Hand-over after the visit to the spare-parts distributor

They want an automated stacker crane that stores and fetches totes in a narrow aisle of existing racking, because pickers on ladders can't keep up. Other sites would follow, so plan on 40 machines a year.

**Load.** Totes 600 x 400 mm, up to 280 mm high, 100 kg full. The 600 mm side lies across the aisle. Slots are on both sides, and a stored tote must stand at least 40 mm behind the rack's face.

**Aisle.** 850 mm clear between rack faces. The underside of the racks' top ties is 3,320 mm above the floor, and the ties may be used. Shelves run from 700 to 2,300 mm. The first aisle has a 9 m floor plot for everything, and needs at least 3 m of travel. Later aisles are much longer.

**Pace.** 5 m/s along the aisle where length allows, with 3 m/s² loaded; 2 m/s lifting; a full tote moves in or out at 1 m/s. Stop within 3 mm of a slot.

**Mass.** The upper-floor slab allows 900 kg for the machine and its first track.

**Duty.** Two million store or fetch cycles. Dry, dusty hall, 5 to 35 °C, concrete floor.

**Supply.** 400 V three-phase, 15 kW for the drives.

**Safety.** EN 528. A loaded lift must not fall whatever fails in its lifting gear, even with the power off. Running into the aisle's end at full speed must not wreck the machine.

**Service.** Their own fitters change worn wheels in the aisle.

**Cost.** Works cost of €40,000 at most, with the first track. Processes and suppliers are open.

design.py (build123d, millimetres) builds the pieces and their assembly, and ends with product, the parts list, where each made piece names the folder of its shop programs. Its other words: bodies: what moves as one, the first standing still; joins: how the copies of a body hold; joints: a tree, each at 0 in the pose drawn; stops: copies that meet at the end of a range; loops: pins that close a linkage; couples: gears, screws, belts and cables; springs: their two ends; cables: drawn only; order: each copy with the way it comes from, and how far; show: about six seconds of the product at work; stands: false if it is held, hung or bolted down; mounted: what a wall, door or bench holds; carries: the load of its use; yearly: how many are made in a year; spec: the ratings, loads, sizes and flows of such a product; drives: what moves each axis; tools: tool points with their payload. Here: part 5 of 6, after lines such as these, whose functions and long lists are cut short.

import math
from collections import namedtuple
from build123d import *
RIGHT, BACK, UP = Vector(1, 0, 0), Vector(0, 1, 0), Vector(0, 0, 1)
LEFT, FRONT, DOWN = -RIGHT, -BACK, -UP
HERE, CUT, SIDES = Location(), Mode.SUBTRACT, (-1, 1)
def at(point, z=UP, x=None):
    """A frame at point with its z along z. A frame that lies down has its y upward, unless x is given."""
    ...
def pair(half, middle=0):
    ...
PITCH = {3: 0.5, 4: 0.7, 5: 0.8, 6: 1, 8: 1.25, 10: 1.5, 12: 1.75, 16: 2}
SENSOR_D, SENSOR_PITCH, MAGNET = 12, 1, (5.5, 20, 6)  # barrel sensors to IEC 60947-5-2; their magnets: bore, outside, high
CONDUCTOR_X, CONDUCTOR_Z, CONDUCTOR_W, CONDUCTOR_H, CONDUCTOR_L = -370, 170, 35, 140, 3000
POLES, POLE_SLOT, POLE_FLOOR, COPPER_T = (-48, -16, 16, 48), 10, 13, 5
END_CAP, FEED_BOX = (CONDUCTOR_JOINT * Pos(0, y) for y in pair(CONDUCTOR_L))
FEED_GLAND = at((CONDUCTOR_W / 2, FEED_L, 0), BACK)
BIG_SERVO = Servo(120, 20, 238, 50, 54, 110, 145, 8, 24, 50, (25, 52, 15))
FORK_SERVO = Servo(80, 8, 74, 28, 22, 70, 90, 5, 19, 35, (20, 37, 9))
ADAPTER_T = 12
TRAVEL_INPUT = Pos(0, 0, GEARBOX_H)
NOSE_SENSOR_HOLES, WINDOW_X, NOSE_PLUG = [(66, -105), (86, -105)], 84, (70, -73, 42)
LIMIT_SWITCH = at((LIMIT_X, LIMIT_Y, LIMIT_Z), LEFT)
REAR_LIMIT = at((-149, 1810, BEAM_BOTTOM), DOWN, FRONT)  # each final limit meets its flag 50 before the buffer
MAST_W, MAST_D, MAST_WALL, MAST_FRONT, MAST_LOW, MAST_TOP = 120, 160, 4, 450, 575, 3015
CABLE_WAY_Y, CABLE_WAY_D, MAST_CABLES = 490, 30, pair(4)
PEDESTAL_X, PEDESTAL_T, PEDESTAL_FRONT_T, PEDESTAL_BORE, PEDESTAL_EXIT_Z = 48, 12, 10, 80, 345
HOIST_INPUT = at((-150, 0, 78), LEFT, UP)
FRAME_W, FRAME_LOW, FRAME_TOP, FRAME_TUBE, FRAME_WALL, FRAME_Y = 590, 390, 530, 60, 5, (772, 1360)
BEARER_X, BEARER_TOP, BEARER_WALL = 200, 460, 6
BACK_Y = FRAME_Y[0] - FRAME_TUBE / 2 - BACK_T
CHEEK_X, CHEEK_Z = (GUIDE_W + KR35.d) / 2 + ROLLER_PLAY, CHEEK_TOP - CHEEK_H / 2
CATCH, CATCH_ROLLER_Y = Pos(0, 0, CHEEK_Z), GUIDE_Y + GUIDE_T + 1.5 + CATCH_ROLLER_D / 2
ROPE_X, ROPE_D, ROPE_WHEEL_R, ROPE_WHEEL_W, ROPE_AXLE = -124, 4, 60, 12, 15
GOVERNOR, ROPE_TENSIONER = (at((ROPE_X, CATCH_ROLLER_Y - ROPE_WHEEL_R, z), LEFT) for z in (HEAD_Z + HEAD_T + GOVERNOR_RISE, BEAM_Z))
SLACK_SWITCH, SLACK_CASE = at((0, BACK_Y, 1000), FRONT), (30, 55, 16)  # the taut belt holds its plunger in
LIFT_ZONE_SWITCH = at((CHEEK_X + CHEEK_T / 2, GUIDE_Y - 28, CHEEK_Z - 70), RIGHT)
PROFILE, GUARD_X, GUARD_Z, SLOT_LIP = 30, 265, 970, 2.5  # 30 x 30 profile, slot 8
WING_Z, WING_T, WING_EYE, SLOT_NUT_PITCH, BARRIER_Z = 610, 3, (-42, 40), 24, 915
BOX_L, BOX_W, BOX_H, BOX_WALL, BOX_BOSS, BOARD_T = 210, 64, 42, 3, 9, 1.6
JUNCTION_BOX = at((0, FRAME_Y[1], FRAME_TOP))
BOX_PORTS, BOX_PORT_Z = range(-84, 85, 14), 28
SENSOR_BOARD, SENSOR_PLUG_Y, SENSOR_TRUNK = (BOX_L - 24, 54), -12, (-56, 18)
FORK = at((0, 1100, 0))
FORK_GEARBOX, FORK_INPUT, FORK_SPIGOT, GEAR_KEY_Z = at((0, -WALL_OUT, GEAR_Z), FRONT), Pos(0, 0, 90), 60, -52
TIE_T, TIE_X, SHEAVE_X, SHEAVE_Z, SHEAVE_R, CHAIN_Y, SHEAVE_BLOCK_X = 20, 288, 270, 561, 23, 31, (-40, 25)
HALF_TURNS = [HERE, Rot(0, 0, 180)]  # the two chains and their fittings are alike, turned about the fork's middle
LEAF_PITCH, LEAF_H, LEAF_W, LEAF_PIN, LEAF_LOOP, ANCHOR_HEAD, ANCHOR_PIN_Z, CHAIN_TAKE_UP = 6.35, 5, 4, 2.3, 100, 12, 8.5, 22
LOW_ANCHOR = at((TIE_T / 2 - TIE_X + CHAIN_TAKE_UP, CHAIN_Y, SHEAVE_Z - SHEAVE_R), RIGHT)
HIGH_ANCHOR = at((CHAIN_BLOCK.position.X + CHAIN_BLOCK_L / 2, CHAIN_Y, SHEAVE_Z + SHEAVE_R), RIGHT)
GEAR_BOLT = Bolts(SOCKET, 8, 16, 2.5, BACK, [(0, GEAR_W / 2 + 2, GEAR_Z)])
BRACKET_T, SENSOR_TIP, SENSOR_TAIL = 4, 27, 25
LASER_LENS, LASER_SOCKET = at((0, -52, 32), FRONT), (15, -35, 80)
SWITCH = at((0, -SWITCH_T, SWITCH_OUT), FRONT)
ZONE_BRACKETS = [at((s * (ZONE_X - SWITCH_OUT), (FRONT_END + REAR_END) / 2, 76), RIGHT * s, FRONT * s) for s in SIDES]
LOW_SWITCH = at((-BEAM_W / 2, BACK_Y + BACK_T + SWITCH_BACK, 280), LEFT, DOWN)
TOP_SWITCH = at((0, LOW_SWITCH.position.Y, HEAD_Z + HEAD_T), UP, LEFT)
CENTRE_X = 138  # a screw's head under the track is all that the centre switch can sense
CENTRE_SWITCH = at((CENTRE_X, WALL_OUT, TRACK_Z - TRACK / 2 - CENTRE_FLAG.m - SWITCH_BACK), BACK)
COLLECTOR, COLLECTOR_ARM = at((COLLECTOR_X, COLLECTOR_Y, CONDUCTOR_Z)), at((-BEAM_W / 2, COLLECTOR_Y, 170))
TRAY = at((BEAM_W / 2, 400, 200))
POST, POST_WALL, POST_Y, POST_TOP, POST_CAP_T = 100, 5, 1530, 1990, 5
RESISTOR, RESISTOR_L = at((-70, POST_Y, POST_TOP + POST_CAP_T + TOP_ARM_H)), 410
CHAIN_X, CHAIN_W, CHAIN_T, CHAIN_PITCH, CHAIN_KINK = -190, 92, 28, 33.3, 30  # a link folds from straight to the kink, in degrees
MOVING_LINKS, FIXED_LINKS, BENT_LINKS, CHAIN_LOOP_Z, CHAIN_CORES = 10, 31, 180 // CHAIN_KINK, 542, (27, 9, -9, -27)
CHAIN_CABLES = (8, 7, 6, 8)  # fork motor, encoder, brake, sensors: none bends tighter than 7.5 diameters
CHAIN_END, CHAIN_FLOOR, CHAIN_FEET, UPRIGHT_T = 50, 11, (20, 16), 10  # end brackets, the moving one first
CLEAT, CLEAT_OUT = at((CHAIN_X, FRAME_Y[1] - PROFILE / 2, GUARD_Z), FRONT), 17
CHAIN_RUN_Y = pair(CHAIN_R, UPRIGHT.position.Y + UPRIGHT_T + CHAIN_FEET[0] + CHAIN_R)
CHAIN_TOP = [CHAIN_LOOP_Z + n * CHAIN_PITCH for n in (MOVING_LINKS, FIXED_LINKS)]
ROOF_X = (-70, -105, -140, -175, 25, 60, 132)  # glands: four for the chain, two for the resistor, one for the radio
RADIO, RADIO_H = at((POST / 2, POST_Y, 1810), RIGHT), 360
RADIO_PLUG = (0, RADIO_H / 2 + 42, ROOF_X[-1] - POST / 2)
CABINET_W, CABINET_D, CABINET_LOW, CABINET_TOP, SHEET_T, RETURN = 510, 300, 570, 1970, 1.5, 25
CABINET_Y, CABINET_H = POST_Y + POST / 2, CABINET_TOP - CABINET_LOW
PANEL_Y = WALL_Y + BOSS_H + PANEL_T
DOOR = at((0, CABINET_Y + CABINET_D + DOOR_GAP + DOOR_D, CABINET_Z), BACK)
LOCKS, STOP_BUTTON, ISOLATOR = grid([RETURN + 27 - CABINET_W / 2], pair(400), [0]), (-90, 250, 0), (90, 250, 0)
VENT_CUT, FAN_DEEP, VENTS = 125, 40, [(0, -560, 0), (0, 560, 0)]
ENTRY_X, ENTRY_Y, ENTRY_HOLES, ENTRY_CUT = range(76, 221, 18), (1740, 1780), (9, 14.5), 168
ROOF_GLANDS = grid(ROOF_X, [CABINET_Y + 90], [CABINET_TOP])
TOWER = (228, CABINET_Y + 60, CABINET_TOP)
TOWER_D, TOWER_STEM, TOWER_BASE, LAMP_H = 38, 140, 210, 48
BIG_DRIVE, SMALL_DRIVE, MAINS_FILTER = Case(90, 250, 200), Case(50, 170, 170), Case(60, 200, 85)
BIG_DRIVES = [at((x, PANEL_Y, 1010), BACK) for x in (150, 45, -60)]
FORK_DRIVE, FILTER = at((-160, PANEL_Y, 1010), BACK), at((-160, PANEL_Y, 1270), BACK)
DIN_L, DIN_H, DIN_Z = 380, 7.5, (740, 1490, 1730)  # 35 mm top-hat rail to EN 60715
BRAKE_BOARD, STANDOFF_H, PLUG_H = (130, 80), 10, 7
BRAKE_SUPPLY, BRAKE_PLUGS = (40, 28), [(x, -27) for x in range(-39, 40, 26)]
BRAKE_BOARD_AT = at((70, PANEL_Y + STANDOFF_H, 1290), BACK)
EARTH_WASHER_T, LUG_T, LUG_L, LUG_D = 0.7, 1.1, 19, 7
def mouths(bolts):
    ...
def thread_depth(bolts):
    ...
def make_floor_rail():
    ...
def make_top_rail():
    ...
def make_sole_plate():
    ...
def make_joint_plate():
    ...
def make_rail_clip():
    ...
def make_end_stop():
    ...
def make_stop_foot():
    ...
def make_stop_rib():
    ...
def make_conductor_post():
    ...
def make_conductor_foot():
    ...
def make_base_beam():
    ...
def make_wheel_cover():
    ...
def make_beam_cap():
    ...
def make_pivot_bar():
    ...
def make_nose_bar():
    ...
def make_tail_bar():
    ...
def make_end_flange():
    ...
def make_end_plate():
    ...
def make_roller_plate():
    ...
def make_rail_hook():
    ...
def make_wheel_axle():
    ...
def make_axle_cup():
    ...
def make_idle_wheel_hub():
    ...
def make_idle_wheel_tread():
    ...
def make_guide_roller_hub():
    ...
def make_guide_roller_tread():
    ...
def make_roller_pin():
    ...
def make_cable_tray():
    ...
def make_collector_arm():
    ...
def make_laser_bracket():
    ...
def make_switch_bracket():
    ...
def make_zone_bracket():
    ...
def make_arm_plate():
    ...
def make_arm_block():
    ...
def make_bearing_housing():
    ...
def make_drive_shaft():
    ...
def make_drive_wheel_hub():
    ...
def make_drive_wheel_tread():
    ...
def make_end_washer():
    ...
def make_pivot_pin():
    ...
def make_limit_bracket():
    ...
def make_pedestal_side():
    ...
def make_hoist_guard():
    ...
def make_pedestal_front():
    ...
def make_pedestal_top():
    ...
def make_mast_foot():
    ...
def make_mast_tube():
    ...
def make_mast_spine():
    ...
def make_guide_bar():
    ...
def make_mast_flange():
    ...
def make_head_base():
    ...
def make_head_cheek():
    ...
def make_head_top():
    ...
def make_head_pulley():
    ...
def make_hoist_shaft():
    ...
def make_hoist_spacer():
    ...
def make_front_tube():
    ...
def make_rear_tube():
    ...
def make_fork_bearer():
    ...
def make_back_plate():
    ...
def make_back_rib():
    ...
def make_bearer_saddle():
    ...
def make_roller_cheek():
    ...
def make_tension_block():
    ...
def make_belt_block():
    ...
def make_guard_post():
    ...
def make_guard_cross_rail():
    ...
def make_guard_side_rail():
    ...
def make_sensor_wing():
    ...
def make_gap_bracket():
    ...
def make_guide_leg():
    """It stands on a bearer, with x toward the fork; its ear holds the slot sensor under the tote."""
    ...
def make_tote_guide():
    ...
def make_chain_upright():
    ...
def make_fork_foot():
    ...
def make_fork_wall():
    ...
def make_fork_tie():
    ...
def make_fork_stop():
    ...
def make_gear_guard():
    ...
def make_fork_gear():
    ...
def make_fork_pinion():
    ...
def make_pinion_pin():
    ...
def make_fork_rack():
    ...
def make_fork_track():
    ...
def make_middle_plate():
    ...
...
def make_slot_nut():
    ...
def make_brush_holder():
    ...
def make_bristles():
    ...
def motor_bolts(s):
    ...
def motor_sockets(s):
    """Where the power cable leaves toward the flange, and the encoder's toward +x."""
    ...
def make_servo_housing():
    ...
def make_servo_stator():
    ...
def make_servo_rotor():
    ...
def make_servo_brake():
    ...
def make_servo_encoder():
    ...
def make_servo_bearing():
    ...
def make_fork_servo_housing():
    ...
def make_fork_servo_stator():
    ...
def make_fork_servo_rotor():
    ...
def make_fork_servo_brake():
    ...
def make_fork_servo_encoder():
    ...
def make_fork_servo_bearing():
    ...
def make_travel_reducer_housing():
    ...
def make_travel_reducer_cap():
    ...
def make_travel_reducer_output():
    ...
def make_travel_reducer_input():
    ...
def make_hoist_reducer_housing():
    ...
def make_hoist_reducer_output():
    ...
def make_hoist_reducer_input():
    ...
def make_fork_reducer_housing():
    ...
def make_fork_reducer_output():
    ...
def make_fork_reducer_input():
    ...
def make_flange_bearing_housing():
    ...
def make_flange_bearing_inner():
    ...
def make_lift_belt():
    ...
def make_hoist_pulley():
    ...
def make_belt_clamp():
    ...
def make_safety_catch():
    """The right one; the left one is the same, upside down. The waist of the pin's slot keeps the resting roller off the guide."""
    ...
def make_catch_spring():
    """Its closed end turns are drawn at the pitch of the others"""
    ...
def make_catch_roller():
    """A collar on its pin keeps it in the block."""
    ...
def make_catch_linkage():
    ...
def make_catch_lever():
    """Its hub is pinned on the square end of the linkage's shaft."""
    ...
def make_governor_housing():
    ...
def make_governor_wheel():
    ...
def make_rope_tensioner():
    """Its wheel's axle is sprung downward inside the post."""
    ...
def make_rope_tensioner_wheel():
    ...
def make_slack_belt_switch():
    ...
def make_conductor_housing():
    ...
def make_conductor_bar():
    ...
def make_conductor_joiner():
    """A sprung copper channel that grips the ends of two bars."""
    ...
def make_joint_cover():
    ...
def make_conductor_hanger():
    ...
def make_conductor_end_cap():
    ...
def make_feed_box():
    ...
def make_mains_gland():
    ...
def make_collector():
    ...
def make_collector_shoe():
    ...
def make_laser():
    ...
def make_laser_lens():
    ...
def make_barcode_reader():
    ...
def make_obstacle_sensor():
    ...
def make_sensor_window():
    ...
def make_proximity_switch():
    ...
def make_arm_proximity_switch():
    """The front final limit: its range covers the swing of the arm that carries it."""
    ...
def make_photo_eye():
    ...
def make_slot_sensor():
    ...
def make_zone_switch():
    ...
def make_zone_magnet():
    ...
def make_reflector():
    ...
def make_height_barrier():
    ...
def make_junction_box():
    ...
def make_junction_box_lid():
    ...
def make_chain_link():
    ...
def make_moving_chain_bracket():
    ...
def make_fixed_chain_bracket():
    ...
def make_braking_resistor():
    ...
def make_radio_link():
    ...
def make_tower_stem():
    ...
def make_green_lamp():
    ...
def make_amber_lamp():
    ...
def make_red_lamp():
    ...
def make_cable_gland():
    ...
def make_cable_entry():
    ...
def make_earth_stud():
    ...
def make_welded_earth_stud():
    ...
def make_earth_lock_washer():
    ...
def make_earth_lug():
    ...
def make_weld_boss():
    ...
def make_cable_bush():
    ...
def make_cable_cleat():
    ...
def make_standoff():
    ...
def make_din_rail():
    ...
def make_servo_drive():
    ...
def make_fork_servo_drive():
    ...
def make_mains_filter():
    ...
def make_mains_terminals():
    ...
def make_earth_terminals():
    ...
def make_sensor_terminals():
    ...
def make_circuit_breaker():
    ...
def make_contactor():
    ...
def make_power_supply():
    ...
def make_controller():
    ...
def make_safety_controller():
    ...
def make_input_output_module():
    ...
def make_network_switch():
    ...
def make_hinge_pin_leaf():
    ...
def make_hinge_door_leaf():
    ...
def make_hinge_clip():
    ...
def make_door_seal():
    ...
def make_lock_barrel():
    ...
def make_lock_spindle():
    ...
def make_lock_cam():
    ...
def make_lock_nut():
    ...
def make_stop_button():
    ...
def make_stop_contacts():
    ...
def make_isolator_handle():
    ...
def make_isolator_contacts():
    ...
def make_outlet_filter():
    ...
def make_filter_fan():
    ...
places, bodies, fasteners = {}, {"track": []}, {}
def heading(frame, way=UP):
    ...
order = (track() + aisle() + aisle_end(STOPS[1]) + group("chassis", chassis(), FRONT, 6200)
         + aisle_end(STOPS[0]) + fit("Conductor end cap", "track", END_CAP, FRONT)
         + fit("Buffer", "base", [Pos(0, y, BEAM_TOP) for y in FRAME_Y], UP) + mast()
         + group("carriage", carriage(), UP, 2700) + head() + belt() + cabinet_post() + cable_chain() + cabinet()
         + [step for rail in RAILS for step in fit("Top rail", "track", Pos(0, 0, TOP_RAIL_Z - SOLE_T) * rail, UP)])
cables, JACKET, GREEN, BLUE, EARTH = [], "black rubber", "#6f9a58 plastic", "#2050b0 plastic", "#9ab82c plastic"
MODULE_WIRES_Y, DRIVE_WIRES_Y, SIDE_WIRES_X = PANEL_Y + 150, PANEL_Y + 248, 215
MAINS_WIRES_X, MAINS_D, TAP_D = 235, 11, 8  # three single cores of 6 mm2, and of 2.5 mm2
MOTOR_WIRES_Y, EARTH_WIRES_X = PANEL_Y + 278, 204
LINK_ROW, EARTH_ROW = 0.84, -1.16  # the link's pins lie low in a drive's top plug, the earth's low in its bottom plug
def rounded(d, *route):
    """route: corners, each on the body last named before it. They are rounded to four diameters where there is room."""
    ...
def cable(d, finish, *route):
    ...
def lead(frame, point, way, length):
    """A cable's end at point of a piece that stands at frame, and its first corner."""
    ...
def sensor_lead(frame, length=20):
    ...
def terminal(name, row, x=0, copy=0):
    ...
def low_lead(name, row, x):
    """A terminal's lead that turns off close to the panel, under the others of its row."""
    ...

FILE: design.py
def plug(frame, row, x=0):
    case = BIG_DRIVE if frame in BIG_DRIVES else SMALL_DRIVE if frame == FORK_DRIVE else MAINS_FILTER
    return lead(frame, (-x, row * 0.3 * case.h, case.d + 6), UP,
                42 if case == MAINS_FILTER else DRIVE_WIRES_Y - PANEL_Y - case.d - 6)


def board_plug(spot):
    return lead(BRAKE_BOARD_AT, (*spot, BOARD_T + PLUG_H), UP, MODULE_WIRES_Y - BRAKE_BOARD_AT.position.Y - BOARD_T - PLUG_H)


def box_plug(spot):
    return lead(JUNCTION_BOX, (*spot, BOX_BOSS + BOARD_T + PLUG_H), UP, 10)


def wiring(start, end, side=0, x=SIDE_WIRES_X):
    """From one lead in the cabinet to another: straight, or along its left (-1) or right (1) wall."""
    return [*start, *[Vector(side * x, p.Y, p.Z) for p in (start[-1], end[-1]) if side], *end[::-1]]


def entry(row, lane, end):
    """Up through the cabinet's floor to a lead's end."""
    x, y, (ex, ey, ez) = ENTRY_X[lane], ENTRY_Y[row], end[-1]
    return [(x, y, CABINET_LOW + 30), (ex, ey - 15 * (ey > y), ez - 55), *end[::-1]]


def wide_entry(row, lane, end):
    """A motor's thick cable rises toward the door, and turns into its plug in one wide bend."""
    return [(ENTRY_X[lane], ENTRY_Y[row], CABINET_LOW + 30), (end[0].X, MOTOR_WIRES_Y, end[0].Z), end[0]]


def tray(row, lane, end, start=TRAY.position.Y - 15, rise=entry):
    z = TRAY.position.Z + (22, 9)[row]
    return [(ENTRY_X[lane], start, z), (ENTRY_X[lane], ENTRY_Y[row], z), *rise(row, lane, end)]

def to_switch(row, x):
    """The lead of a network port, taken down the cabinet's right wall."""
    port = terminal("Network switch", row, x)
    return port + [Vector(SIDE_WIRES_X + 15, MODULE_WIRES_Y, z) for z in (port[-1].Z, DIN_Z[0])]


def base_cables():
    (power, signal), x = motor_sockets(BIG_SERVO), ENTRY_X
    left, right, lift = places["Servo housing"]
    inputs = [terminal("Sensor terminals", -1, 12 * k - 42) for k in range(8)]
    travel_laser, lift_laser = (lead(frame, LASER_SOCKET, UP, 30) for frame in places["Laser"])
    cable(14, JACKET, "rod arm", *lead(left, power, DOWN, 130), "base", (-25, 130, 440), (-25, 150, 305), (x[1], 190, 305),
          (x[1], 300, 305), *tray(1, 1, plug(BIG_DRIVES[2], -1, -10), rise=wide_entry))
    cable(14, JACKET, "clamp arm", *lead(right, power, DOWN, 100), "base", (15, 125, 440),
          (15, 125, 322), (x[2], 150, 322), (x[2], 290, 322),
          *tray(1, 2, plug(BIG_DRIVES[1], -1, -10), rise=wide_entry))
    cable(14, JACKET, "base", *lead(lift, power, DOWN, 60), (215, 330, 502), (215, 350, 310), (x[3], 430, 290),
          *tray(1, 3, plug(BIG_DRIVES[0], -1, -10), 520, wide_entry))
    cable(7, JACKET, "rod arm", *lead(left, signal, RIGHT, 25), "base", (5, 85, 660), (20, 100, 580),
          (45, 120, 530), (0, 150, 430), (0, 170, 340),
          (x[1], 200, 340), (x[1], 300, 340), *tray(0, 1, plug(BIG_DRIVES[2], 0, 10)))
    cable(7, JACKET, "clamp arm", *lead(right, signal, RIGHT, 38), (180, 90, 660), "base",
          (165, 100, 540), (205, 130, 470), (205, 150, 340),
          (x[2], 220, 340), (x[2], 300, 340), *tray(0, 2, plug(BIG_DRIVES[1], 0, 10)))
    cable(7, GREEN, "base", *lead(lift, signal, RIGHT, 32), (206, 230, 340),
          (x[3], 300, 320), *tray(0, 3, plug(BIG_DRIVES[0], 0, 10)))
    cable(14, JACKET, "base", *lead(COLLECTOR, (-10, 0, 70), UP, 66), (-72, 1200, 306), (-72, 1660, 306), (-72, ENTRY_Y[1], 400),
          (x[0], ENTRY_Y[1], 400), (x[0], ENTRY_Y[1], 640), (-120, ENTRY_Y[1], 640), *terminal("Mains terminals", -1)[::-1])
    cable(6, JACKET, "base", *lift_laser, (-90, 1640, 280), (-90, ENTRY_Y[0], 370),
          (x[0], ENTRY_Y[0], 370), *entry(0, 0, to_switch(-1, -6)))
    cable(6, JACKET, "base", *travel_laser, (45, 300, 570), (45, 300, 350), (x[4], 320, 350), *tray(0, 4, to_switch(-1, 6)))
    cable(6, JACKET, "rod arm", *lead(places["Barcode reader"][0], (-NOSE_PLUG[0], *NOSE_PLUG[1:]), BACK, 170),
          "base", (-205, 150, 232), (-205, 150, 290), (x[5], 150, 290), (x[5], 300, 290), *tray(0, 5, to_switch(1, 6)))
    cable(5, JACKET, "clamp arm", *lead(places["Obstacle sensor"][0], NOSE_PLUG, BACK, 200), "base", *tray(0, 6, inputs[4]))
    cable(4, JACKET, "clamp arm", *sensor_lead(LIMIT_SWITCH, 17), (230, -10, 130), (230, 120, 130),
          "base", (x[7], 330, 222), *tray(0, 7, inputs[6]))
    cable(4, JACKET, "base", *sensor_lead(LOW_SWITCH * SWITCH), (-66, 880, 293),
          (-66, 1680, 293), (-72, ENTRY_Y[1], 350),
          (x[6], ENTRY_Y[1], 350), *entry(1, 6, inputs[3]))
    for frame, row, lane, end in zip(ZONE_BRACKETS, (1, 0), (7, 8), (inputs[5], inputs[7])):
        start, y = sensor_lead(frame * SWITCH, 58), ENTRY_Y[row]
        side, _, z = start[-1]
        cable(4, JACKET, "base", *start, (side, 1805, z), (side, 1805, 335), (x[lane], 1805, 335), (x[lane], y, 450),
              *entry(row, lane, end))
    start = sensor_lead(REAR_LIMIT * SWITCH)
    cable(4, JACKET, "base", *start, start[-1] + BACK * 50, start[-1] + (0, 50, 215), (x[8], 1815, 350), (x[8], ENTRY_Y[1], 450),
          *entry(1, 8, inputs[0]))
    upper, governor = sensor_lead(TOP_SWITCH * SWITCH), lead(GOVERNOR, (25, 43, -25), RIGHT, 30)
    for offset, lane, start in zip(MAST_CABLES, (5, 4), (upper + [upper[-1] + (90, 0, 23)], governor)):
        y, (out, _, z) = CABLE_WAY_Y + offset, start[-1]  # down inside the mast
        cable(4, JACKET, "base", *start, (out, MAST_FRONT - 5, z), (0, MAST_FRONT - 5, z), (0, y, z), (0, y, PEDESTAL_EXIT_Z),
              (x[lane], y, PEDESTAL_EXIT_Z), *tray(1, lane, inputs[lane - 3], y))
    inlet = lead(FEED_BOX * FEED_GLAND, DOWN * 15, UP, 110)
    cable(16, JACKET, "track", *inlet, (inlet[-1].X, inlet[-1].Y, 9))
    for z, shoe in zip(POLES, places["Collector shoe"]):  # the mains cable's cores lie inside the feed box
        cable(5, JACKET, "track", *lead(FEED_BOX * FEED_GLAND, (0, z / 10, -15), DOWN, 20),
              *lead(FEED_BOX, (POLE_FLOOR + COPPER_T / 2, 0, z), BACK, 25)[::-1])
        cable(4, JACKET, "base", *lead(shoe, (CONDUCTOR_W + 1, 30, 0), BACK, 20), *lead(COLLECTOR, (-20, 18, z), LEFT, 25)[::-1])


def carriage_cables():
    (power, signal), motor = motor_sockets(FORK_SERVO), places["Fork servo housing"][0]
    front, rear, riser, under = FRAME_Y[0] + 55, FRAME_Y[1] - 76, CLEAT.position.Y - CLEAT_OUT, FRAME_LOW + 12

    def under_fork(x):
        return [(x, 985, under), (x, rear + 26, under), (x - 20, rear + 26, 545)]

    runs = [(JACKET, plug(FORK_DRIVE, -1), -1, [*lead(motor, power + (3, 0, 0), DOWN, 52), (-100, 935, 534), *under_fork(-100)]),
            (GREEN, plug(FORK_DRIVE, 0), -1,
             [*lead(motor, signal, RIGHT, 55), (87, 851, under), (-112, 851, under), *under_fork(-112)]),
            (JACKET, board_plug(BRAKE_PLUGS[3]), -1,
             [*lead(motor, power - (4.5, 0, 0), DOWN, 34), (-124, 917, 534), *under_fork(-124)]),
            (JACKET, terminal("Input output module", 1, -12), 0,
             box_plug(SENSOR_TRUNK) + lead(JUNCTION_BOX, (14 - BOX_L / 2, 0, BOX_PORT_Z), LEFT, 126))]
    for core, d, gland, (finish, end, side, start) in zip(CHAIN_CORES, CHAIN_CABLES, ROOF_GLANDS, runs):
        x, (gx, gy, top) = CHAIN_X + core, gland
        moving, fixed = ((x, y, z + CHAIN_END / 2) for y, z in zip(CHAIN_RUN_Y, CHAIN_TOP))
        behind_guide = [(x, FRAME_Y[1], z) for z in (605, 720)]
        through = rounded(d, "carriage", *start, *behind_guide, (x, riser, 820), (x, riser, GUARD_Z + 50),
                          (x, moving[1], GUARD_Z + 50), moving)
        through += [[f"chain link {k}", (link * Pos(CHAIN_PITCH / 2, 0, -core)).position, heading(link, LEFT)]
                    for k, link in enumerate(places["Chain link"], 1)][::-1]
        inside = wiring([(gx, gy, top - 70), Vector(gx, MODULE_WIRES_Y + 20, top - 70)], end, side)
        bundle = CHAIN_X + 32 + core / 2
        through += rounded(d, "base", fixed, (x, fixed[1], fixed[2] + 60), (bundle, fixed[1], fixed[2] + 160),
                           (bundle, fixed[1], top - 18), (gx, CABINET_Y + 35, top + 58), (gx, gy, top + 75), *inside)
        cables.append({"d": d, "finish": finish, "through": through})

    def port(k):
        x = k * BOX_PORTS.step
        return [(x, rear, 490), (x, rear, FRAME_TOP + BOX_PORT_Z), *box_plug((x, SENSOR_PLUG_Y))[::-1]]

    cable(4, JACKET, "carriage", *sensor_lead(FORK * CENTRE_SWITCH * SWITCH), (CENTRE_X, rear - 40, 455), (CENTRE_X, rear, 490), *port(0))
    slack, zone = lead(SLACK_SWITCH, (-SLACK_CASE[0] / 2, 0, 8), LEFT, 100), sensor_lead(LIFT_ZONE_SWITCH)
    eyes = places["Photo eye"]
    for s, switch, eye, gap, slot_sensor in zip(SIDES, (slack, zone), eyes[::2], eyes[1::2], places["Slot sensor"]):
        x, out, side = s * (BEARER_X + 40), s * (GUARD_X + 24), switch[-1].X
        back = [(x, rear - 30, 445), (x, rear, 490)]
        cable(4, JACKET, "carriage", *switch, (side, BACK_Y + 6, 700), (side, BACK_Y + 6, 560), (side, front, 560), (x, front, 560),
              (x, front, 445), *back, *port(s))
        cable(4, JACKET, "carriage", *sensor_lead(eye), (x, 709, 560), (x, front, 560), (x, front, 445), *back, *port(2 * s))
        start = sensor_lead(slot_sensor)
        cable(4, JACKET, "carriage", *start, start[-1] + DOWN * 90, (x, start[-1].Y, 494), (x, start[-1].Y, 445), *back, *port(3 * s))
        cable(4, JACKET, "carriage", (out, FRAME_Y[0], BARRIER_Z - 26), (out, FRAME_Y[0], 760), (out, FRAME_Y[0] + 25, 720),
              (x, front, 560), (x, front, 445), *back, *port(4 * s))
        cable(4, JACKET, "carriage", (out, FRAME_Y[1], BARRIER_Z - 26), (out, FRAME_Y[1], 760), (out, FRAME_Y[1] + 25, 720),
              (x, FRAME_Y[1] + 25, 700), (x, FRAME_Y[1] + 25, 540), (x, rear, 540), (x, rear, 490), *port(5 * s))
        start = sensor_lead(gap)
        cable(4, JACKET, "carriage", *start, (x, start[-1].Y, 560), (x, FRAME_Y[1], 540),
              (x, rear, 540), (x, rear, 490), *port(6 * s))


def cabinet_wires():
    def hinge_loop(start):
        z = start[-1].Z
        return ["door", *start, (-190, 1800, z), "base", Vector(-SIDE_WIRES_X, 1785, z - 80)]

    for row, end in ((-1, terminal("Mains terminals", 1)), (1, terminal("Circuit breaker", -1))):
        start = hinge_loop(lead(DOOR * Pos(ISOLATOR), (0, 18 * row, -70), DOWN, 40))
        slack = [(x, start[-1].Y, end[-1].Z - 130) for x in (-200, -125)]  # for the door's whole swing
        cable(MAINS_D, JACKET, *start, *(slack if row > 0 else [(-SIDE_WIRES_X, end[-1].Y, end[-1].Z)]), *end[::-1])
    stop, fan = terminal("Safety controller", -1, 18), terminal("Sensor terminals", 1, -42)
    cable(5, BLUE, *hinge_loop(lead(DOOR * Pos(STOP_BUTTON), (0, 0, -47), DOWN, 45)), (-235, MODULE_WIRES_Y, 1440),
          (-SIDE_WIRES_X, *list(stop[-1])[1:]), *stop[::-1])
    cable(4, BLUE, *hinge_loop(lead(DOOR * Pos(VENTS[0]), (0, 0, -FAN_DEEP), DOWN, 40)),
          (-SIDE_WIRES_X, 1700, 660), (-SIDE_WIRES_X, 1700, 810),
          (0, 1700, 810), *fan[::-1])
    mains = [(terminal("Circuit breaker", 1, -12), plug(FILTER, -1), -1), (plug(FILTER, 1), terminal("Contactor", -1), 0),
             (terminal("Contactor", 1), terminal("Contactor", 1, 6, copy=1), 0),
             (terminal("Contactor", -1, copy=1), plug(BIG_DRIVES[0], 1, 15), 1)]
    drives = BIG_DRIVES + [FORK_DRIVE]
    *bridges, fork_tap = [(plug(a, 1, -15), plug(b, 1, 8), 0) for a, b in zip(drives, drives[1:])]
    *dc_links, fork_link = [(plug(a, LINK_ROW, -15), plug(b, LINK_ROW, 8), 0) for a, b in zip(drives, drives[1:])]
    taps = [fork_tap, fork_link, (terminal("Circuit breaker", 1, 12), terminal("Power supply", 1, -18), 0)]
    control = [(terminal("Power supply", 1, 18), terminal("Network switch", -1, 18), 0),
               (terminal("Network switch", -1, -18), terminal("Input output module", -1, 12), 0),
               (terminal("Input output module", -1, -24), terminal("Controller", -1, 36), 0),
               (terminal("Controller", 1, -36), terminal("Safety controller", 1, 6), 0),
               (terminal("Controller", 1, 36), terminal("Network switch", 1, -18), 0),
               (terminal("Controller", -1), plug(BIG_DRIVES[0], 0, 19), 1),
               (terminal("Sensor terminals", 1, 42), terminal("Input output module", -1), 1),
               (terminal("Safety controller", -1, -18), board_plug(BRAKE_SUPPLY), -1)]
    control += [(terminal("Safety controller", -1, 12 * k - 6), terminal("Contactor", 1, -12, k), 0) for k in range(2)]
    control += [(plug(a, 0, -15), plug(b, 0, -8), 0) for a, b in zip(drives, drives[1:])]
    control += [(terminal("Safety controller", 1, -18), plug(FORK_DRIVE, 0, 8), -1)]  # safe torque off, from drive to drive
    control += [(plug(a, 0, -20), plug(b, 0, 4), 0) for a, b in zip(drives, drives[1:])]
    control += [(board_plug(spot), plug(drive, 1, -4) + [drive.position + (-4, DRIVE_WIRES_Y - PANEL_Y, 170)], 0)
                for spot, drive in zip(BRAKE_PLUGS, drives)]
    for link in mains + bridges + dc_links:
        cable(MAINS_D, JACKET, "base", *wiring(*link, MAINS_WIRES_X))
    for d, finish, links in ((TAP_D, JACKET, taps), (4, BLUE, control)):
        for link in links:
            cable(d, finish, "base", *wiring(*link))
    frame, supply, strap, floor, door_strap = (lead(lug, (LUG_L, 0, LUG_D / 2), RIGHT, 25) for lug in places["Earth lug"])
    cable(5, EARTH, "base", *wiring(terminal("Mains terminals", -1, -12), supply))
    cable(5, EARTH, "base", *wiring(floor, frame))
    cable(5, EARTH, "door", *door_strap, (-190, 1820, 740), "base", (-60, strap[-1].Y, 660), *strap[::-1])
    bonds = [(low_lead("Mains terminals", 1, -12), low_lead("Earth terminals", 1, -24), 0),
             (low_lead("Earth terminals", -1, -24), plug(FILTER, EARTH_ROW, -8), -1),
             (low_lead("Earth terminals", -1, 24), terminal("Power supply", -1, 18), 1)]
    bonds += [(terminal("Earth terminals", 1, 24 - 12 * k), plug(drive, EARTH_ROW, 8), 0) for k, drive in enumerate(drives)]
    for link in bonds:
        cable(5, EARTH, "base", *wiring(*link, EARTH_WIRES_X))
    thermal, resistor = ([(x, y, RESISTOR.position.Z + 75) for y in (POST_Y + 48, ROOF_GLANDS[0][1])] for x in ROOF_X[4:6])
    radio = lead(RADIO, RADIO_PLUG, BACK, 35)
    radio.append((radio[-1].X, ROOF_GLANDS[0][1], radio[-1].Z))
    for (x, y, top), (d, finish, start, end, side) in zip(ROOF_GLANDS[4:], (
            (6, "light grey plastic", thermal, terminal("Safety controller", 1, 18), 0),
            (9, "light grey plastic", resistor, plug(BIG_DRIVES[0], -1, 15), 1),
            (7, "light grey plastic", radio, terminal("Network switch", 1, 18), 0))):
        cable(d, finish, "base", *start, *wiring([(x, y, top - 70), Vector(x, MODULE_WIRES_Y + 30, top - 70)], end, side))
    cable(6, BLUE, "base",
          *wiring(lead(Pos(TOWER), UP * TOWER_BASE, DOWN, TOWER_BASE + 90) + [Vector(TOWER[0], MODULE_WIRES_Y, top - 90)],
                                   terminal("Input output module", 1, 24)))


def fork_chains():
    # Each leaf chain runs from the fixed stage round a sheave of the middle stage to the platen.
    end = (0, 0, ANCHOR_PIN_Z + LEAF_PITCH + LEAF_H / 2)
    for turn in (FORK * t for t in HALF_TURNS):
        low, high = (at((SHEAVE_X - LEAF_LOOP, CHAIN_Y, z), RIGHT) for z in pair(SHEAVE_R, SHEAVE_Z))
        for body, anchor, sheave in (("carriage", LOW_ANCHOR, low), ("top stage", HIGH_ANCHOR, high)):
            frames = [(body, turn * anchor * Pos(end)), ("middle stage", turn * sheave)]
            cables.append({"d": LEAF_W, "finish": "blackened steel", "through": [[on, f.position, heading(f)] for on, f in frames]})


def governor_rope():
    clamp, through = Vector(ROPE_X, CATCH_ROLLER_Y, CHEEK_Z), []
    for wheel, start in ((GOVERNOR, 0), (ROPE_TENSIONER, 180)):
        frames = [Pos(wheel.position) * Rot(start + turn, 0, 0) * Pos(0, ROPE_WHEEL_R) for turn in range(0, 181, 45)]
        through += [["base", f.position, heading(f)] for f in frames]
    cables.append({"d": ROPE_D, "finish": "zinc steel",
                   "through": [["carriage", clamp + UP * 30, UP], *through, ["carriage", clamp + DOWN * 30, UP]]})


for harness in (base_cables, carriage_cables, cabinet_wires, fork_chains, governor_rope):
    harness()


def placed(name, piece):
    return [place * piece for place in places[name]]


if __name__ == "__main__":
    assembly = Compound(children=[
        *placed("Sole plate", make_sole_plate()),  # Sole plate
        places["Joint plate"][0] * make_joint_plate(),  # Joint plate-1
        *placed("Plate anchor", make_plate_anchor()),  # Plate anchor
        *placed("Floor rail", make_floor_rail()),  # Floor rail
        *placed("Rail dowel", make_rail_dowel()),  # Rail dowel
        *placed("Washer M10", make_washer(10)),  # Washer M10
        *placed("Socket screw M10x20", make_socket_screw(10, 20)),  # Socket screw M10x20
        *placed("Rail clip", make_rail_clip()),  # Rail clip
        *placed("Rail anchor", make_rail_anchor()),  # Rail anchor
        *placed("Zone magnet", make_zone_magnet()),  # Zone magnet
        *placed("Button screw M5x12", make_button_screw(5, 12)),  # Button screw M5x12
        *placed("Conductor foot", make_conductor_foot()),  # Conductor foot
        *placed("Conductor post", make_conductor_post()),  # Conductor post
        *placed("Post anchor", make_post_anchor()),  # Post anchor
        *placed("Conductor housing", make_conductor_housing()),  # Conductor housing
        *placed("Conductor bar", make_conductor_bar()),  # Conductor bar
        *placed("Conductor joiner", make_conductor_joiner()),  # Conductor joiner
        places["Joint cover"][0] * make_joint_cover(),  # Joint cover-1
        *placed("Conductor hanger", make_conductor_hanger()),  # Conductor hanger
        places["Feed box"][0] * make_feed_box(),  # Feed box-1
        places["Mains gland"][0] * make_mains_gland(),  # Mains gland-1
        *placed("Socket screw M6x12", make_socket_screw(6, 12)),  # Socket screw M6x12
        *placed("Stop foot", make_stop_foot()),  # Stop foot
        *placed("End stop", make_end_stop()),  # End stop
        *placed("Stop rib", make_stop_rib()),  # Stop rib
        *placed("Aisle buffer body", make_aisle_buffer_body()),  # Aisle buffer body
        *placed("Aisle buffer rod", make_aisle_buffer_rod()),  # Aisle buffer rod
        *placed("Socket screw M10x25", make_socket_screw(10, 25)),  # Socket screw M10x25
        places["Base beam"][0] * make_base_beam(),  # Base beam-1
        *placed("Beam cap", make_beam_cap()),  # Beam cap
        places["Pivot bar"][0] * make_pivot_bar(),  # Pivot bar-1
        places["Nose bar"][0] * make_nose_bar(),  # Nose bar-1
        places["Tail bar"][0] * make_tail_bar(),  # Tail bar-1
        *placed("End flange", make_end_flange()),  # End flange
        *placed("Roller plate", make_roller_plate()),  # Roller plate
        places["Post pad"][0] * make_post_pad(),  # Post pad-1
        *placed("Welded earth stud", make_welded_earth_stud()),  # Welded earth stud
        *placed("Earth lock washer", make_earth_lock_washer()),  # Earth lock washer
        *placed("Earth lug", make_earth_lug()),  # Earth lug
        *placed("Nut M6", make_nut(6)),  # Nut M6
        *placed("Pedestal side", make_pedestal_side()),  # Pedestal side
        places["Pedestal front"][0] * make_pedestal_front(),  # Pedestal front-1
        places["Pedestal top"][0] * make_pedestal_top(),  # Pedestal top-1
        *placed("Pivot bush", make_pivot_bush()),  # Pivot bush
        *placed("Idle wheel hub", make_idle_wheel_hub()),  # Idle wheel hub
        *placed("Idle wheel tread", make_idle_wheel_tread()),  # Idle wheel tread
        *placed("Wheel bearing inner", make_wheel_bearing_inner()),  # Wheel bearing inner
        *placed("Wheel bearing outer", make_wheel_bearing_outer()),  # Wheel bearing outer
        *placed("Wheel circlip", make_wheel_circlip()),  # Wheel circlip
        *placed("Wheel axle", make_wheel_axle()),  # Wheel axle
        *placed("Socket screw M6x16", make_socket_screw(6, 16)),  # Socket screw M6x16
        *placed("Axle cup", make_axle_cup()),  # Axle cup
        *placed("Socket screw M12x55", make_socket_screw(12, 55)),  # Socket screw M12x55
        *placed("Wheel cover", make_wheel_cover()),  # Wheel cover
        *placed("Button screw M5x8", make_button_screw(5, 8)),  # Button screw M5x8
        *placed("Guide roller hub", make_guide_roller_hub()),  # Guide roller hub
        *placed("Guide roller tread", make_guide_roller_tread()),  # Guide roller tread
        *placed("Roller bearing inner", make_roller_bearing_inner()),  # Roller bearing inner
        *placed("Roller bearing outer", make_roller_bearing_outer()),  # Roller bearing outer
        *placed("Roller circlip", make_roller_circlip()),  # Roller circlip
        *placed("Roller pin", make_roller_pin()),  # Roller pin
        *placed("Heavy washer", make_heavy_washer()),  # Heavy washer
        *placed("Socket screw M12x80", make_socket_screw(12, 80)),  # Socket screw M12x80
        *placed("Rail hook", make_rail_hook()),  # Rail hook
        *placed("Counter roller stud", make_counter_roller_stud()),  # Counter roller stud
        *placed("Counter roller ring", make_counter_roller_ring()),  # Counter roller ring
        *placed("Counter roller nut", make_counter_roller_nut()),  # Counter roller nut
        *placed("Socket screw M10x90", make_socket_screw(10, 90)),  # Socket screw M10x90
        *placed("Zone bracket", make_zone_bracket()),  # Zone bracket
        *placed("Zone switch", make_zone_switch()),  # Zone switch
        *placed("Sensor nut", make_sensor_nut()),  # Sensor nut
        *placed("Socket screw M5x10", make_socket_screw(5, 10)),  # Socket screw M5x10
        *placed("Drive shaft", make_drive_shaft()),  # Drive shaft
        *placed("Arm plate", make_arm_plate()),  # Arm plate
        *placed("Bearing housing", make_bearing_housing()),  # Bearing housing
        *placed("Arm block", make_arm_block()),  # Arm block
        *placed("Socket screw M10x35", make_socket_screw(10, 35)),  # Socket screw M10x35
        *placed("Wheel key", make_wheel_key()),  # Wheel key
        *placed("Shaft key", make_shaft_key()),  # Shaft key
        *placed("Drive wheel hub", make_drive_wheel_hub()),  # Drive wheel hub
        *placed("Drive wheel tread", make_drive_wheel_tread()),  # Drive wheel tread
        *placed("End washer", make_end_washer()),  # End washer
        *placed("Socket screw M12x30", make_socket_screw(12, 30)),  # Socket screw M12x30
        *placed("Travel reducer input", make_travel_reducer_input()),  # Travel reducer input
        *placed("Travel reducer output", make_travel_reducer_output()),  # Travel reducer output
        *placed("Travel reducer housing", make_travel_reducer_housing()),  # Travel reducer housing
        *placed("Travel reducer cap", make_travel_reducer_cap()),  # Travel reducer cap
        *placed("Socket screw M10x45", make_socket_screw(10, 45)),  # Socket screw M10x45
        *placed("Nut M10", make_nut(10)),  # Nut M10
        *placed("Servo housing", make_servo_housing()),  # Servo housing
        *placed("Servo stator", make_servo_stator()),  # Servo stator
        *placed("Servo brake", make_servo_brake()),  # Servo brake
        *placed("Servo encoder", make_servo_encoder()),  # Servo encoder
        *placed("Servo bearing", make_servo_bearing()),  # Servo bearing
        *placed("Servo rotor", make_servo_rotor()),  # Servo rotor
        *placed("Socket screw M8x30", make_socket_screw(8, 30)),  # Socket screw M8x30
        places["Tie rod"][0] * make_tie_rod(),  # Tie rod-1
        *placed("Washer M16", make_washer(16)),  # Washer M16
        *placed("Nut M16", make_nut(16)),  # Nut M16
        *placed("Pivot pin", make_pivot_pin()),  # Pivot pin
        *placed("Pivot circlip", make_pivot_circlip()),  # Pivot circlip
        places["Washer M20"][0] * make_washer(20),  # Washer M20-1
        places["Disc spring stack"][0] * make_disc_spring_stack(),  # Disc spring stack-1
        places["Tie rod washer"][0] * make_tie_rod_washer(),  # Tie rod washer-1
        places["Thin nut M16"][0] * make_thin_nut(16),  # Thin nut M16-1
        places["Barcode reader"][0] * make_barcode_reader(),  # Barcode reader-1
        *placed("Sensor window", make_sensor_window()),  # Sensor window
        *placed("Socket screw M6x30", make_socket_screw(6, 30)),  # Socket screw M6x30
        places["Obstacle sensor"][0] * make_obstacle_sensor(),  # Obstacle sensor-1
        places["Limit bracket"][0] * make_limit_bracket(),  # Limit bracket-1
        places["Arm proximity switch"][0] * make_arm_proximity_switch(),  # Arm proximity switch-1
        *placed("Proximity switch", make_proximity_switch()),  # Proximity switch
        *placed("End plate", make_end_plate()),  # End plate
        *placed("Hex bolt M8x20", make_hex_bolt(8, 20)),  # Hex bolt M8x20
        *placed("Brush holder", make_brush_holder()),  # Brush holder
        *placed("Bristles", make_bristles()),  # Bristles
        *placed("Button screw M5x16", make_button_screw(5, 16)),  # Button screw M5x16
        *placed("Laser", make_laser()),  # Laser
        *placed("Laser lens", make_laser_lens()),  # Laser lens
        *placed("Laser bracket", make_laser_bracket()),  # Laser bracket
        *placed("Socket screw M5x12", make_socket_screw(5, 12)),  # Socket screw M5x12
        places["Collector"][0] * make_collector(),  # Collector-1
        *placed("Collector shoe", make_collector_shoe()),  # Collector shoe
        places["Collector arm"][0] * make_collector_arm(),  # Collector arm-1
        *placed("Socket screw M8x25", make_socket_screw(8, 25)),  # Socket screw M8x25
        places["Hoist reducer input"][0] * make_hoist_reducer_input(),  # Hoist reducer input-1
        places["Hoist reducer output"][0] * make_hoist_reducer_output(),  # Hoist reducer output-1
        places["Hoist reducer housing"][0] * make_hoist_reducer_housing(),  # Hoist reducer housing-1
        *placed("Cable bush", make_cable_bush()),  # Cable bush
        places["Hoist pulley"][0] * make_hoist_pulley(),  # Hoist pulley-1
        places["Hoist shaft"][0] * make_hoist_shaft(),  # Hoist shaft-1
        places["Hoist spacer"][0] * make_hoist_spacer(),  # Hoist spacer-1
        places["Flange bearing housing"][0] * make_flange_bearing_housing(),  # Flange bearing housing-1
        places["Flange bearing inner"][0] * make_flange_bearing_inner(),  # Flange bearing inner-1
        places["Hoist guard"][0] * make_hoist_guard(),  # Hoist guard-1
        *placed("Switch bracket", make_switch_bracket()),  # Switch bracket
        places["Rope tensioner"][0] * make_rope_tensioner(),  # Rope tensioner-1
        places["Rope tensioner wheel"][0] * make_rope_tensioner_wheel(),  # Rope tensioner wheel-1
        places["Cable tray"][0] * make_cable_tray(),  # Cable tray-1
        *placed("Button screw M6x8", make_button_screw(6, 8)),  # Button screw M6x8
        places["Conductor end cap"][0] * make_conductor_end_cap(),  # Conductor end cap-1
        *placed("Buffer", make_buffer()),  # Buffer
        places["Mast foot"][0] * make_mast_foot(),  # Mast foot-1
        places["Mast tube"][0] * make_mast_tube(),  # Mast tube-1
        places["Mast spine"][0] * make_mast_spine(),  # Mast spine-1
        places["Mast flange"][0] * make_mast_flange(),  # Mast flange-1
        places["Guide bar"][0] * make_guide_bar(),  # Guide bar-1
        *placed("Countersunk screw M6x20", make_countersunk_screw(6, 20)),  # Countersunk screw M6x20
        *placed("Mast dowel", make_mast_dowel()),  # Mast dowel
        *placed("Hex bolt M16x40", make_hex_bolt(16, 40)),  # Hex bolt M16x40
        places["Front tube"][0] * make_front_tube(),  # Front tube-1
        *placed("Bearer saddle", make_bearer_saddle()),  # Bearer saddle
        *placed("Fork bearer", make_fork_bearer()),  # Fork bearer
        *placed("Guide leg", make_guide_leg()),  # Guide leg
        places["Rear tube"][0] * make_rear_tube(),  # Rear tube-1
        places["Back plate"][0] * make_back_plate(),  # Back plate-1
        *placed("Back rib", make_back_rib()),  # Back rib
        *placed("Roller cheek", make_roller_cheek()),  # Roller cheek
        *placed("Mast roller stud", make_mast_roller_stud()),  # Mast roller stud
        *placed("Mast roller ring", make_mast_roller_ring()),  # Mast roller ring
        *placed("Eccentric roller stud", make_eccentric_roller_stud()),  # Eccentric roller stud
        *placed("Eccentric roller ring", make_eccentric_roller_ring()),  # Eccentric roller ring
        *placed("Eccentric roller nut", make_eccentric_roller_nut()),  # Eccentric roller nut
        *placed("Frame plug", make_frame_plug()),  # Frame plug
        *placed("Safety catch", make_safety_catch()),  # Safety catch
        *placed("Catch roller", make_catch_roller()),  # Catch roller
        *placed("Catch spring", make_catch_spring()),  # Catch spring
        *placed("Catch screw", make_catch_screw()),  # Catch screw
        places["Catch linkage"][0] * make_catch_linkage(),  # Catch linkage-1
        places["Catch lever"][0] * make_catch_lever(),  # Catch lever-1
        places["Chain upright"][0] * make_chain_upright(),  # Chain upright-1
        *placed("Countersunk screw M5x16", make_countersunk_screw(5, 16)),  # Countersunk screw M5x16
        *placed("Fork wall", make_fork_wall()),  # Fork wall
        places["Fork reducer input"][0] * make_fork_reducer_input(),  # Fork reducer input-1
        places["Fork reducer output"][0] * make_fork_reducer_output(),  # Fork reducer output-1
        places["Fork reducer housing"][0] * make_fork_reducer_housing(),  # Fork reducer housing-1
        *placed("Socket screw M6x20", make_socket_screw(6, 20)),  # Socket screw M6x20
        places["Fork servo housing"][0] * make_fork_servo_housing(),  # Fork servo housing-1
        places["Fork servo stator"][0] * make_fork_servo_stator(),  # Fork servo stator-1
        places["Fork servo brake"][0] * make_fork_servo_brake(),  # Fork servo brake-1
        places["Fork servo encoder"][0] * make_fork_servo_encoder(),  # Fork servo encoder-1
        *placed("Fork servo bearing", make_fork_servo_bearing()),  # Fork servo bearing

        places["Fork servo rotor"][0] * make_fork_servo_rotor(),  # Fork servo rotor-1
        *placed("Socket screw M5x16", make_socket_screw(5, 16)),  # Socket screw M5x16
        places["Gear key"][0] * make_gear_key(),  # Gear key-1
        places["Fork gear"][0] * make_fork_gear(),  # Fork gear-1
        *placed("Large washer", make_large_washer()),  # Large washer
        places["Socket screw M8x16"][0] * make_socket_screw(8, 16),  # Socket screw M8x16-1
        *placed("Pinion pin", make_pinion_pin()),  # Pinion pin
        *placed("Fork pinion", make_fork_pinion()),  # Fork pinion
        *placed("Pinion bush", make_pinion_bush()),  # Pinion bush
        *placed("Washer M14", make_washer(14)),  # Washer M14
        *placed("Pinion circlip", make_pinion_circlip()),  # Pinion circlip
        *placed("Fork tie", make_fork_tie()),  # Fork tie
        *placed("Fork stop", make_fork_stop()),  # Fork stop
        *placed("Chain tensioner", make_chain_tensioner()),  # Chain tensioner
        *placed("Nylon nut M6", make_nylon_nut(6)),  # Nylon nut M6
        places["Gear guard"][0] * make_gear_guard(),  # Gear guard-1
        *placed("Fork foot", make_fork_foot()),  # Fork foot
        *placed("Countersunk screw M8x30", make_countersunk_screw(8, 30)),  # Countersunk screw M8x30
        places["Hole plug"][0] * make_hole_plug(),  # Hole plug-1
        *placed("Side pad", make_side_pad()),  # Side pad
        *placed("Fork roller stud", make_fork_roller_stud()),  # Fork roller stud
        *placed("Fork roller ring", make_fork_roller_ring()),  # Fork roller ring
        *placed("Roller nut", make_roller_nut()),  # Roller nut
        places["Middle plate"][0] * make_middle_plate(),  # Middle plate-1
        places["Fork rack"][0] * make_fork_rack(),  # Fork rack-1
        *placed("Socket screw M5x14", make_socket_screw(5, 14)),  # Socket screw M5x14
        *placed("Sheave block", make_sheave_block()),  # Sheave block
        *placed("Chain sheave", make_chain_sheave()),  # Chain sheave
        *placed("Shoulder screw", make_shoulder_screw()),  # Shoulder screw
        *placed("Socket screw M6x8", make_socket_screw(6, 8)),  # Socket screw M6x8
        *placed("Leaf chain", make_leaf_chain()),  # Leaf chain
        *placed("Fork track", make_fork_track()),  # Fork track
        *placed("Fork skirt", make_fork_skirt()),  # Fork skirt
        places["Fork platen"][0] * make_fork_platen(),  # Fork platen-1
        *placed("Chain block", make_chain_block()),  # Chain block
        *placed("Chain anchor", make_chain_anchor()),  # Chain anchor
        places["Platen mat"][0] * make_platen_mat(),  # Platen mat-1
        *placed("Countersunk screw M6x25", make_countersunk_screw(6, 25)),  # Countersunk screw M6x25
        *placed("Slot sensor", make_slot_sensor()),  # Slot sensor
        places["Junction box"][0] * make_junction_box(),  # Junction box-1
        *placed("Button screw M5x10", make_button_screw(5, 10)),  # Button screw M5x10
        places["Sensor board"][0] * make_sensor_board(),  # Sensor board-1
        *placed("Socket screw M3x8", make_socket_screw(3, 8)),  # Socket screw M3x8
        places["Junction box lid"][0] * make_junction_box_lid(),  # Junction box lid-1
        *placed("Socket screw M3x10", make_socket_screw(3, 10)),  # Socket screw M3x10
        *placed("Guard post", make_guard_post()),  # Guard post
        *placed("Button screw M6x20", make_button_screw(6, 20)),  # Button screw M6x20
        *placed("Slot nut", make_slot_nut()),  # Slot nut
        *placed("Gap bracket", make_gap_bracket()),  # Gap bracket
        *placed("Reflector", make_reflector()),  # Reflector
        *placed("Sensor wing", make_sensor_wing()),  # Sensor wing
        *placed("Photo eye", make_photo_eye()),  # Photo eye
        *placed("Height barrier", make_height_barrier()),  # Height barrier
        *placed("Socket screw M5x25", make_socket_screw(5, 25)),  # Socket screw M5x25
        *placed("Corner cube", make_corner_cube()),  # Corner cube
        *placed("Guard cross rail", make_guard_cross_rail()),  # Guard cross rail
        places["Cable cleat"][0] * make_cable_cleat(),  # Cable cleat-1
        *placed("Guard side rail", make_guard_side_rail()),  # Guard side rail
        *placed("Tote guide", make_tote_guide()),  # Tote guide
        places["Head base"][0] * make_head_base(),  # Head base-1
        *placed("Head cheek", make_head_cheek()),  # Head cheek
        places["Head top"][0] * make_head_top(),  # Head top-1
        places["Head pulley"][0] * make_head_pulley(),  # Head pulley-1
        *placed("Top buffer", make_top_buffer()),  # Top buffer
        places["Governor housing"][0] * make_governor_housing(),  # Governor housing-1
        places["Governor wheel"][0] * make_governor_wheel(),  # Governor wheel-1
        *placed("Socket screw M12x25", make_socket_screw(12, 25)),  # Socket screw M12x25
        *placed("Belt block", make_belt_block()),  # Belt block
        *placed("Belt clamp", make_belt_clamp()),  # Belt clamp
        *placed("Countersunk screw M8x40", make_countersunk_screw(8, 40)),  # Countersunk screw M8x40
        places["Lift belt"][0] * make_lift_belt(),  # Lift belt-1
        *placed("Tension block", make_tension_block()),  # Tension block
        *placed("Socket screw M10x65", make_socket_screw(10, 65)),  # Socket screw M10x65
        places["Hex bolt M10x150"][0] * make_hex_bolt(10, 150),  # Hex bolt M10x150-1
        places["Nylon nut M10"][0] * make_nylon_nut(10),  # Nylon nut M10-1
        places["Slack belt switch"][0] * make_slack_belt_switch(),  # Slack belt switch-1
        *placed("Socket screw M4x20", make_socket_screw(4, 20)),  # Socket screw M4x20
        places["Post foot"][0] * make_post_foot(),  # Post foot-1
        places["Cabinet post"][0] * make_cabinet_post(),  # Cabinet post-1
        places["Post cap"][0] * make_post_cap(),  # Post cap-1
        places["Top arm"][0] * make_top_arm(),  # Top arm-1
        places["Arm gusset"][0] * make_arm_gusset(),  # Arm gusset-1
        *placed("Chain stay", make_chain_stay()),  # Chain stay
        places["Chain anchor bar"][0] * make_chain_anchor_bar(),  # Chain anchor bar-1
        places["Chain guide"][0] * make_chain_guide(),  # Chain guide-1
        *placed("Button screw M6x12", make_button_screw(6, 12)),  # Button screw M6x12
        *placed("Arm plug", make_arm_plug()),  # Arm plug
        places["Hex bolt M8x12"][0] * make_hex_bolt(8, 12),  # Hex bolt M8x12-1
        places["Braking resistor"][0] * make_braking_resistor(),  # Braking resistor-1
        places["Radio link"][0] * make_radio_link(),  # Radio link-1
        places["Moving chain bracket"][0] * make_moving_chain_bracket(),  # Moving chain bracket-1
        *placed("Button screw M6x16", make_button_screw(6, 16)),  # Button screw M6x16
        places["Fixed chain bracket"][0] * make_fixed_chain_bracket(),  # Fixed chain bracket-1
        *placed("Chain link", make_chain_link()),  # Chain link
        places["Cabinet shell"][0] * make_cabinet_shell(),  # Cabinet shell-1
        places["Cabinet floor"][0] * make_cabinet_floor(),  # Cabinet floor-1
        places["Cabinet roof"][0] * make_cabinet_roof(),  # Cabinet roof-1
        *placed("Hinge pin leaf", make_hinge_pin_leaf()),  # Hinge pin leaf
        *placed("Weld boss", make_weld_boss()),  # Weld boss
        places["Earth stud"][0] * make_earth_stud(),  # Earth stud-1
        places["Cable entry"][0] * make_cable_entry(),  # Cable entry-1
        *placed("Button screw M4x10", make_button_screw(4, 10)),  # Button screw M4x10
        *placed("Cable gland", make_cable_gland()),  # Cable gland
        *placed("Gland nut", make_gland_nut()),  # Gland nut
        places["Green lamp"][0] * make_green_lamp(),  # Green lamp-1
        places["Amber lamp"][0] * make_amber_lamp(),  # Amber lamp-1
        places["Red lamp"][0] * make_red_lamp(),  # Red lamp-1
        places["Tower stem"][0] * make_tower_stem(),  # Tower stem-1
        places["Backing bar"][0] * make_backing_bar(),  # Backing bar-1
        places["Mounting panel"][0] * make_mounting_panel(),  # Mounting panel-1
        *placed("Din rail", make_din_rail()),  # Din rail
        *placed("Button screw M4x8", make_button_screw(4, 8)),  # Button screw M4x8
        places["Circuit breaker"][0] * make_circuit_breaker(),  # Circuit breaker-1
        places["Safety controller"][0] * make_safety_controller(),  # Safety controller-1
        places["Mains terminals"][0] * make_mains_terminals(),  # Mains terminals-1
        places["Earth terminals"][0] * make_earth_terminals(),  # Earth terminals-1
        *placed("Contactor", make_contactor()),  # Contactor
        places["Controller"][0] * make_controller(),  # Controller-1
        places["Input output module"][0] * make_input_output_module(),  # Input output module-1
        places["Sensor terminals"][0] * make_sensor_terminals(),  # Sensor terminals-1
        places["Power supply"][0] * make_power_supply(),  # Power supply-1
        places["Network switch"][0] * make_network_switch(),  # Network switch-1
        *placed("Servo drive", make_servo_drive()),  # Servo drive
        *placed("Socket screw M4x8", make_socket_screw(4, 8)),  # Socket screw M4x8
        places["Fork servo drive"][0] * make_fork_servo_drive(),  # Fork servo drive-1
        places["Mains filter"][0] * make_mains_filter(),  # Mains filter-1
        *placed("Standoff", make_standoff()),  # Standoff
        places["Brake board"][0] * make_brake_board(),  # Brake board-1
        *placed("Socket screw M3x6", make_socket_screw(3, 6)),  # Socket screw M3x6
        *placed("Button screw M8x16", make_button_screw(8, 16)),  # Button screw M8x16
        places["Cabinet door"][0] * make_cabinet_door(),  # Cabinet door-1
        *placed("Hinge door leaf", make_hinge_door_leaf()),  # Hinge door leaf
        places["Door seal"][0] * make_door_seal(),  # Door seal-1
        *placed("Lock barrel", make_lock_barrel()),  # Lock barrel
        *placed("Lock nut", make_lock_nut()),  # Lock nut
        *placed("Lock spindle", make_lock_spindle()),  # Lock spindle
        *placed("Lock cam", make_lock_cam()),  # Lock cam
        places["Stop button"][0] * make_stop_button(),  # Stop button-1
        places["Stop contacts"][0] * make_stop_contacts(),  # Stop contacts-1
        places["Isolator handle"][0] * make_isolator_handle(),  # Isolator handle-1
        places["Isolator contacts"][0] * make_isolator_contacts(),  # Isolator contacts-1
        places["Filter fan"][0] * make_filter_fan(),  # Filter fan-1
        places["Outlet filter"][0] * make_outlet_filter(),  # Outlet filter-1
        *placed("Hinge clip", make_hinge_clip()),  # Hinge clip
        *placed("Top rail", make_top_rail()),  # Top rail
    ])

ORANGE, PALE, BLACK, ZINC, BRIGHT = "#f4621f paint", "#dcd8d6 paint", "#141d24 paint", "zinc steel", "bright steel"
ALUMINIUM, AMBER, GREY = "aluminium", "#9a6c22 plastic", "#9a9a98 paint"
S235, S355, DC01, C45 = "mild steel S235", "structural steel S355", "steel DC01", "steel C45"
AL6061, AL6063, AL7075 = "aluminium 6061-T6", "aluminium 6063-T6", "aluminium 7075-T6"
MADE = [  # material, finish, pieces
    (S355, ORANGE, "Base beam, Beam cap, Pivot bar, Nose bar, Tail bar, End flange, Roller plate, Pedestal side, Pedestal front, "
                   "Pedestal top, Mast foot, Mast tube, Mast spine, Mast flange, Head base, Head cheek, Head top, Front tube, "
                   "Rear tube, Fork bearer, Back plate, Back rib, End stop, Post pad, Conductor foot, Stop foot, Stop rib, "
                   "Bearer saddle, Guide leg"),
    (S235, ORANGE, "End plate, Conductor post, Collector arm, Laser bracket, Post foot, Cabinet post, Post cap, Top arm, "
                   "Arm gusset, Chain stay, Chain anchor bar, Chain guide"),
    (S235, ZINC, "Sole plate, Joint plate, Rail hook, Arm block, Limit bracket, Switch bracket, Zone bracket, Gap bracket, "
                 "Fork foot, Fork tie, Fork stop, Sheave block, Chain block, Tension block, End washer, Hoist spacer"),
    (C45, BRIGHT, "Wheel axle, Axle cup, Roller pin, Bearing housing, Pivot pin, Fork gear, Fork pinion, Pinion pin, "
                  "Fork rack, Idle wheel hub"),
    # From bar that is sold quenched and tempered to 300 HB; the mast's rollers press the guide with 680 MPa at most.
    ("alloy steel 42CrMo4", BRIGHT, "Drive shaft, Hoist shaft, Fork track, Guide bar"),
    (DC01, PALE, "Cabinet shell, Cabinet floor, Cabinet roof, Cabinet door"),
    (DC01, GREY, "Sensor wing"),
    ("galvanised steel DX51D", ZINC, "Cable tray, Hoist guard, Gear guard, Wheel cover"),
    (AL6063, ALUMINIUM, "Floor rail, Top rail, Rail clip, Guard post, Guard cross rail, Guard side rail"),
    (AL6061, ALUMINIUM, "Arm plate, Guide roller hub, Head pulley, Belt block, Middle plate, Fork platen, Tote guide, "
                        "Mounting panel, Backing bar"),
    (AL6061, GREY, "Chain upright"),
    (AL7075, ALUMINIUM, "Drive wheel hub, Roller cheek, Fork wall, Fork skirt"),
    ("acetal (POM)", "white plastic", "Side pad"),
    ("rubber NBR", "black rubber", "Platen mat"),
    ("TPU", AMBER, "Drive wheel tread, Idle wheel tread, Guide roller tread"),
    ("phosphor bronze", "bronze", "Chain sheave"),
    ("FR4", "green", "Brake board, Sensor board")]


def thread(male, d, pitch, low, high):
    return [{"male": male, "d": d, "pitch": pitch, "from": [0, 0, high], "to": [0, 0, low]}]


def tapped(bolts, frame=HERE, depth=None):
    """The threads of a bought piece that stands at frame, for bolts."""
    ends = [[(frame.inverse() * Pos(p - bolts.way * z)).position for z in (0, depth or thread_depth(bolts))] for p in mouths(bolts)]
    return [{"male": False, "d": bolts.m, "pitch": PITCH[bolts.m], "from": a, "to": b} for a, b in ends]


def part(material, finish, grams, threads=None, **more):
    return {"material": material, "finish": finish, "grams": grams, **({"threads": threads} if threads else {}), **more}


def motor_parts(kind, grams):
    parts = (("housing", "aluminium", BLACK), ("stator", "copper", "copper"), ("rotor", "steel", BRIGHT),
             ("brake", "steel", "#232c34 paint"), ("encoder", "aluminium", BLACK), ("bearing", "steel", BRIGHT))
    return {f"{kind} {name}": part(material, finish, mass) for (name, material, finish), mass in zip(parts, grams)}


def follower_parts(kind, f, stud, ring, finish=BRIGHT):
    return {f"{kind} stud": part("steel", BRIGHT, stud, thread(True, f.stud, f.pitch, -f.length, f.thread - f.length)),
            f"{kind} ring": part("steel", finish, ring)}


def clip(grams):
    return part("spring steel", "blackened steel", grams, flexible=True)


SENSOR_THREAD = thread(True, SENSOR_D, SENSOR_PITCH, -SENSOR_TIP, 0)
BOUGHT = {
    "AC servo motor 400 V, 4.7 kW, 15 N m (38 peak), 3000 rpm, 10 A, with 24 V spring brake and multi-turn encoder":
        motor_parts("Servo", (2900, 6700, 3800, 1800, 480, 130)),
    "AC servo motor 400 V, 750 W, 2.4 N m (7.2 peak), 3000 rpm, 2.2 A, with 24 V spring brake and absolute encoder":
        motor_parts("Fork servo", (750, 750, 750, 650, 130, 45)),
    "planetary reducer 6:1, 250 N m, hollow output 35, lip seals": {
        "Travel reducer housing": part("aluminium", BLACK, 7500, tapped(motor_bolts(BIG_SERVO), TRAVEL_INPUT.inverse(), ADAPTER_T)),
        "Travel reducer output": part("steel", BRIGHT, 5000), "Travel reducer input": part("steel", BRIGHT, 600),
        "Travel reducer cap": part("PA6", "#f5453a plastic", 6)},
    "bevel-helical reducer 12:1, 450 N m, hollow output 35, lip seals": {
        "Hoist reducer housing": part("cast iron", BLACK, 9000, tapped(motor_bolts(BIG_SERVO), HOIST_INPUT.inverse(), ADAPTER_T)),
        "Hoist reducer output": part("steel", BRIGHT, 3900), "Hoist reducer input": part("steel", BRIGHT, 900)},
    "planetary reducer 20:1, 120 N m, frame 80, keyed shaft 20": {
        "Fork reducer housing": part("steel", BLACK, 1600, tapped(motor_bolts(FORK_SERVO), FORK_INPUT.inverse(), ADAPTER_T)),
        "Fork reducer output": part("steel", BRIGHT, 750, tapped(GEAR_BOLT, FORK_GEARBOX)),
        "Fork reducer input": part("steel", BRIGHT, 190)},
    "deep groove ball bearing 6208-2RS, 40 x 80 x 18": {
        "Wheel bearing inner": part("steel", BRIGHT, 120), "Wheel bearing outer": part("steel", BRIGHT, 250)},
    "BEARING 6204": {"Roller bearing inner": {}, "Roller bearing outer": {}},
    "four-bolt flange bearing to ISO 3228, size 207, bore 35, cast housing 117 square": {
        "Flange bearing housing": part("cast iron", BLACK, 1280), "Flange bearing inner": part("steel", BRIGHT, 216)},
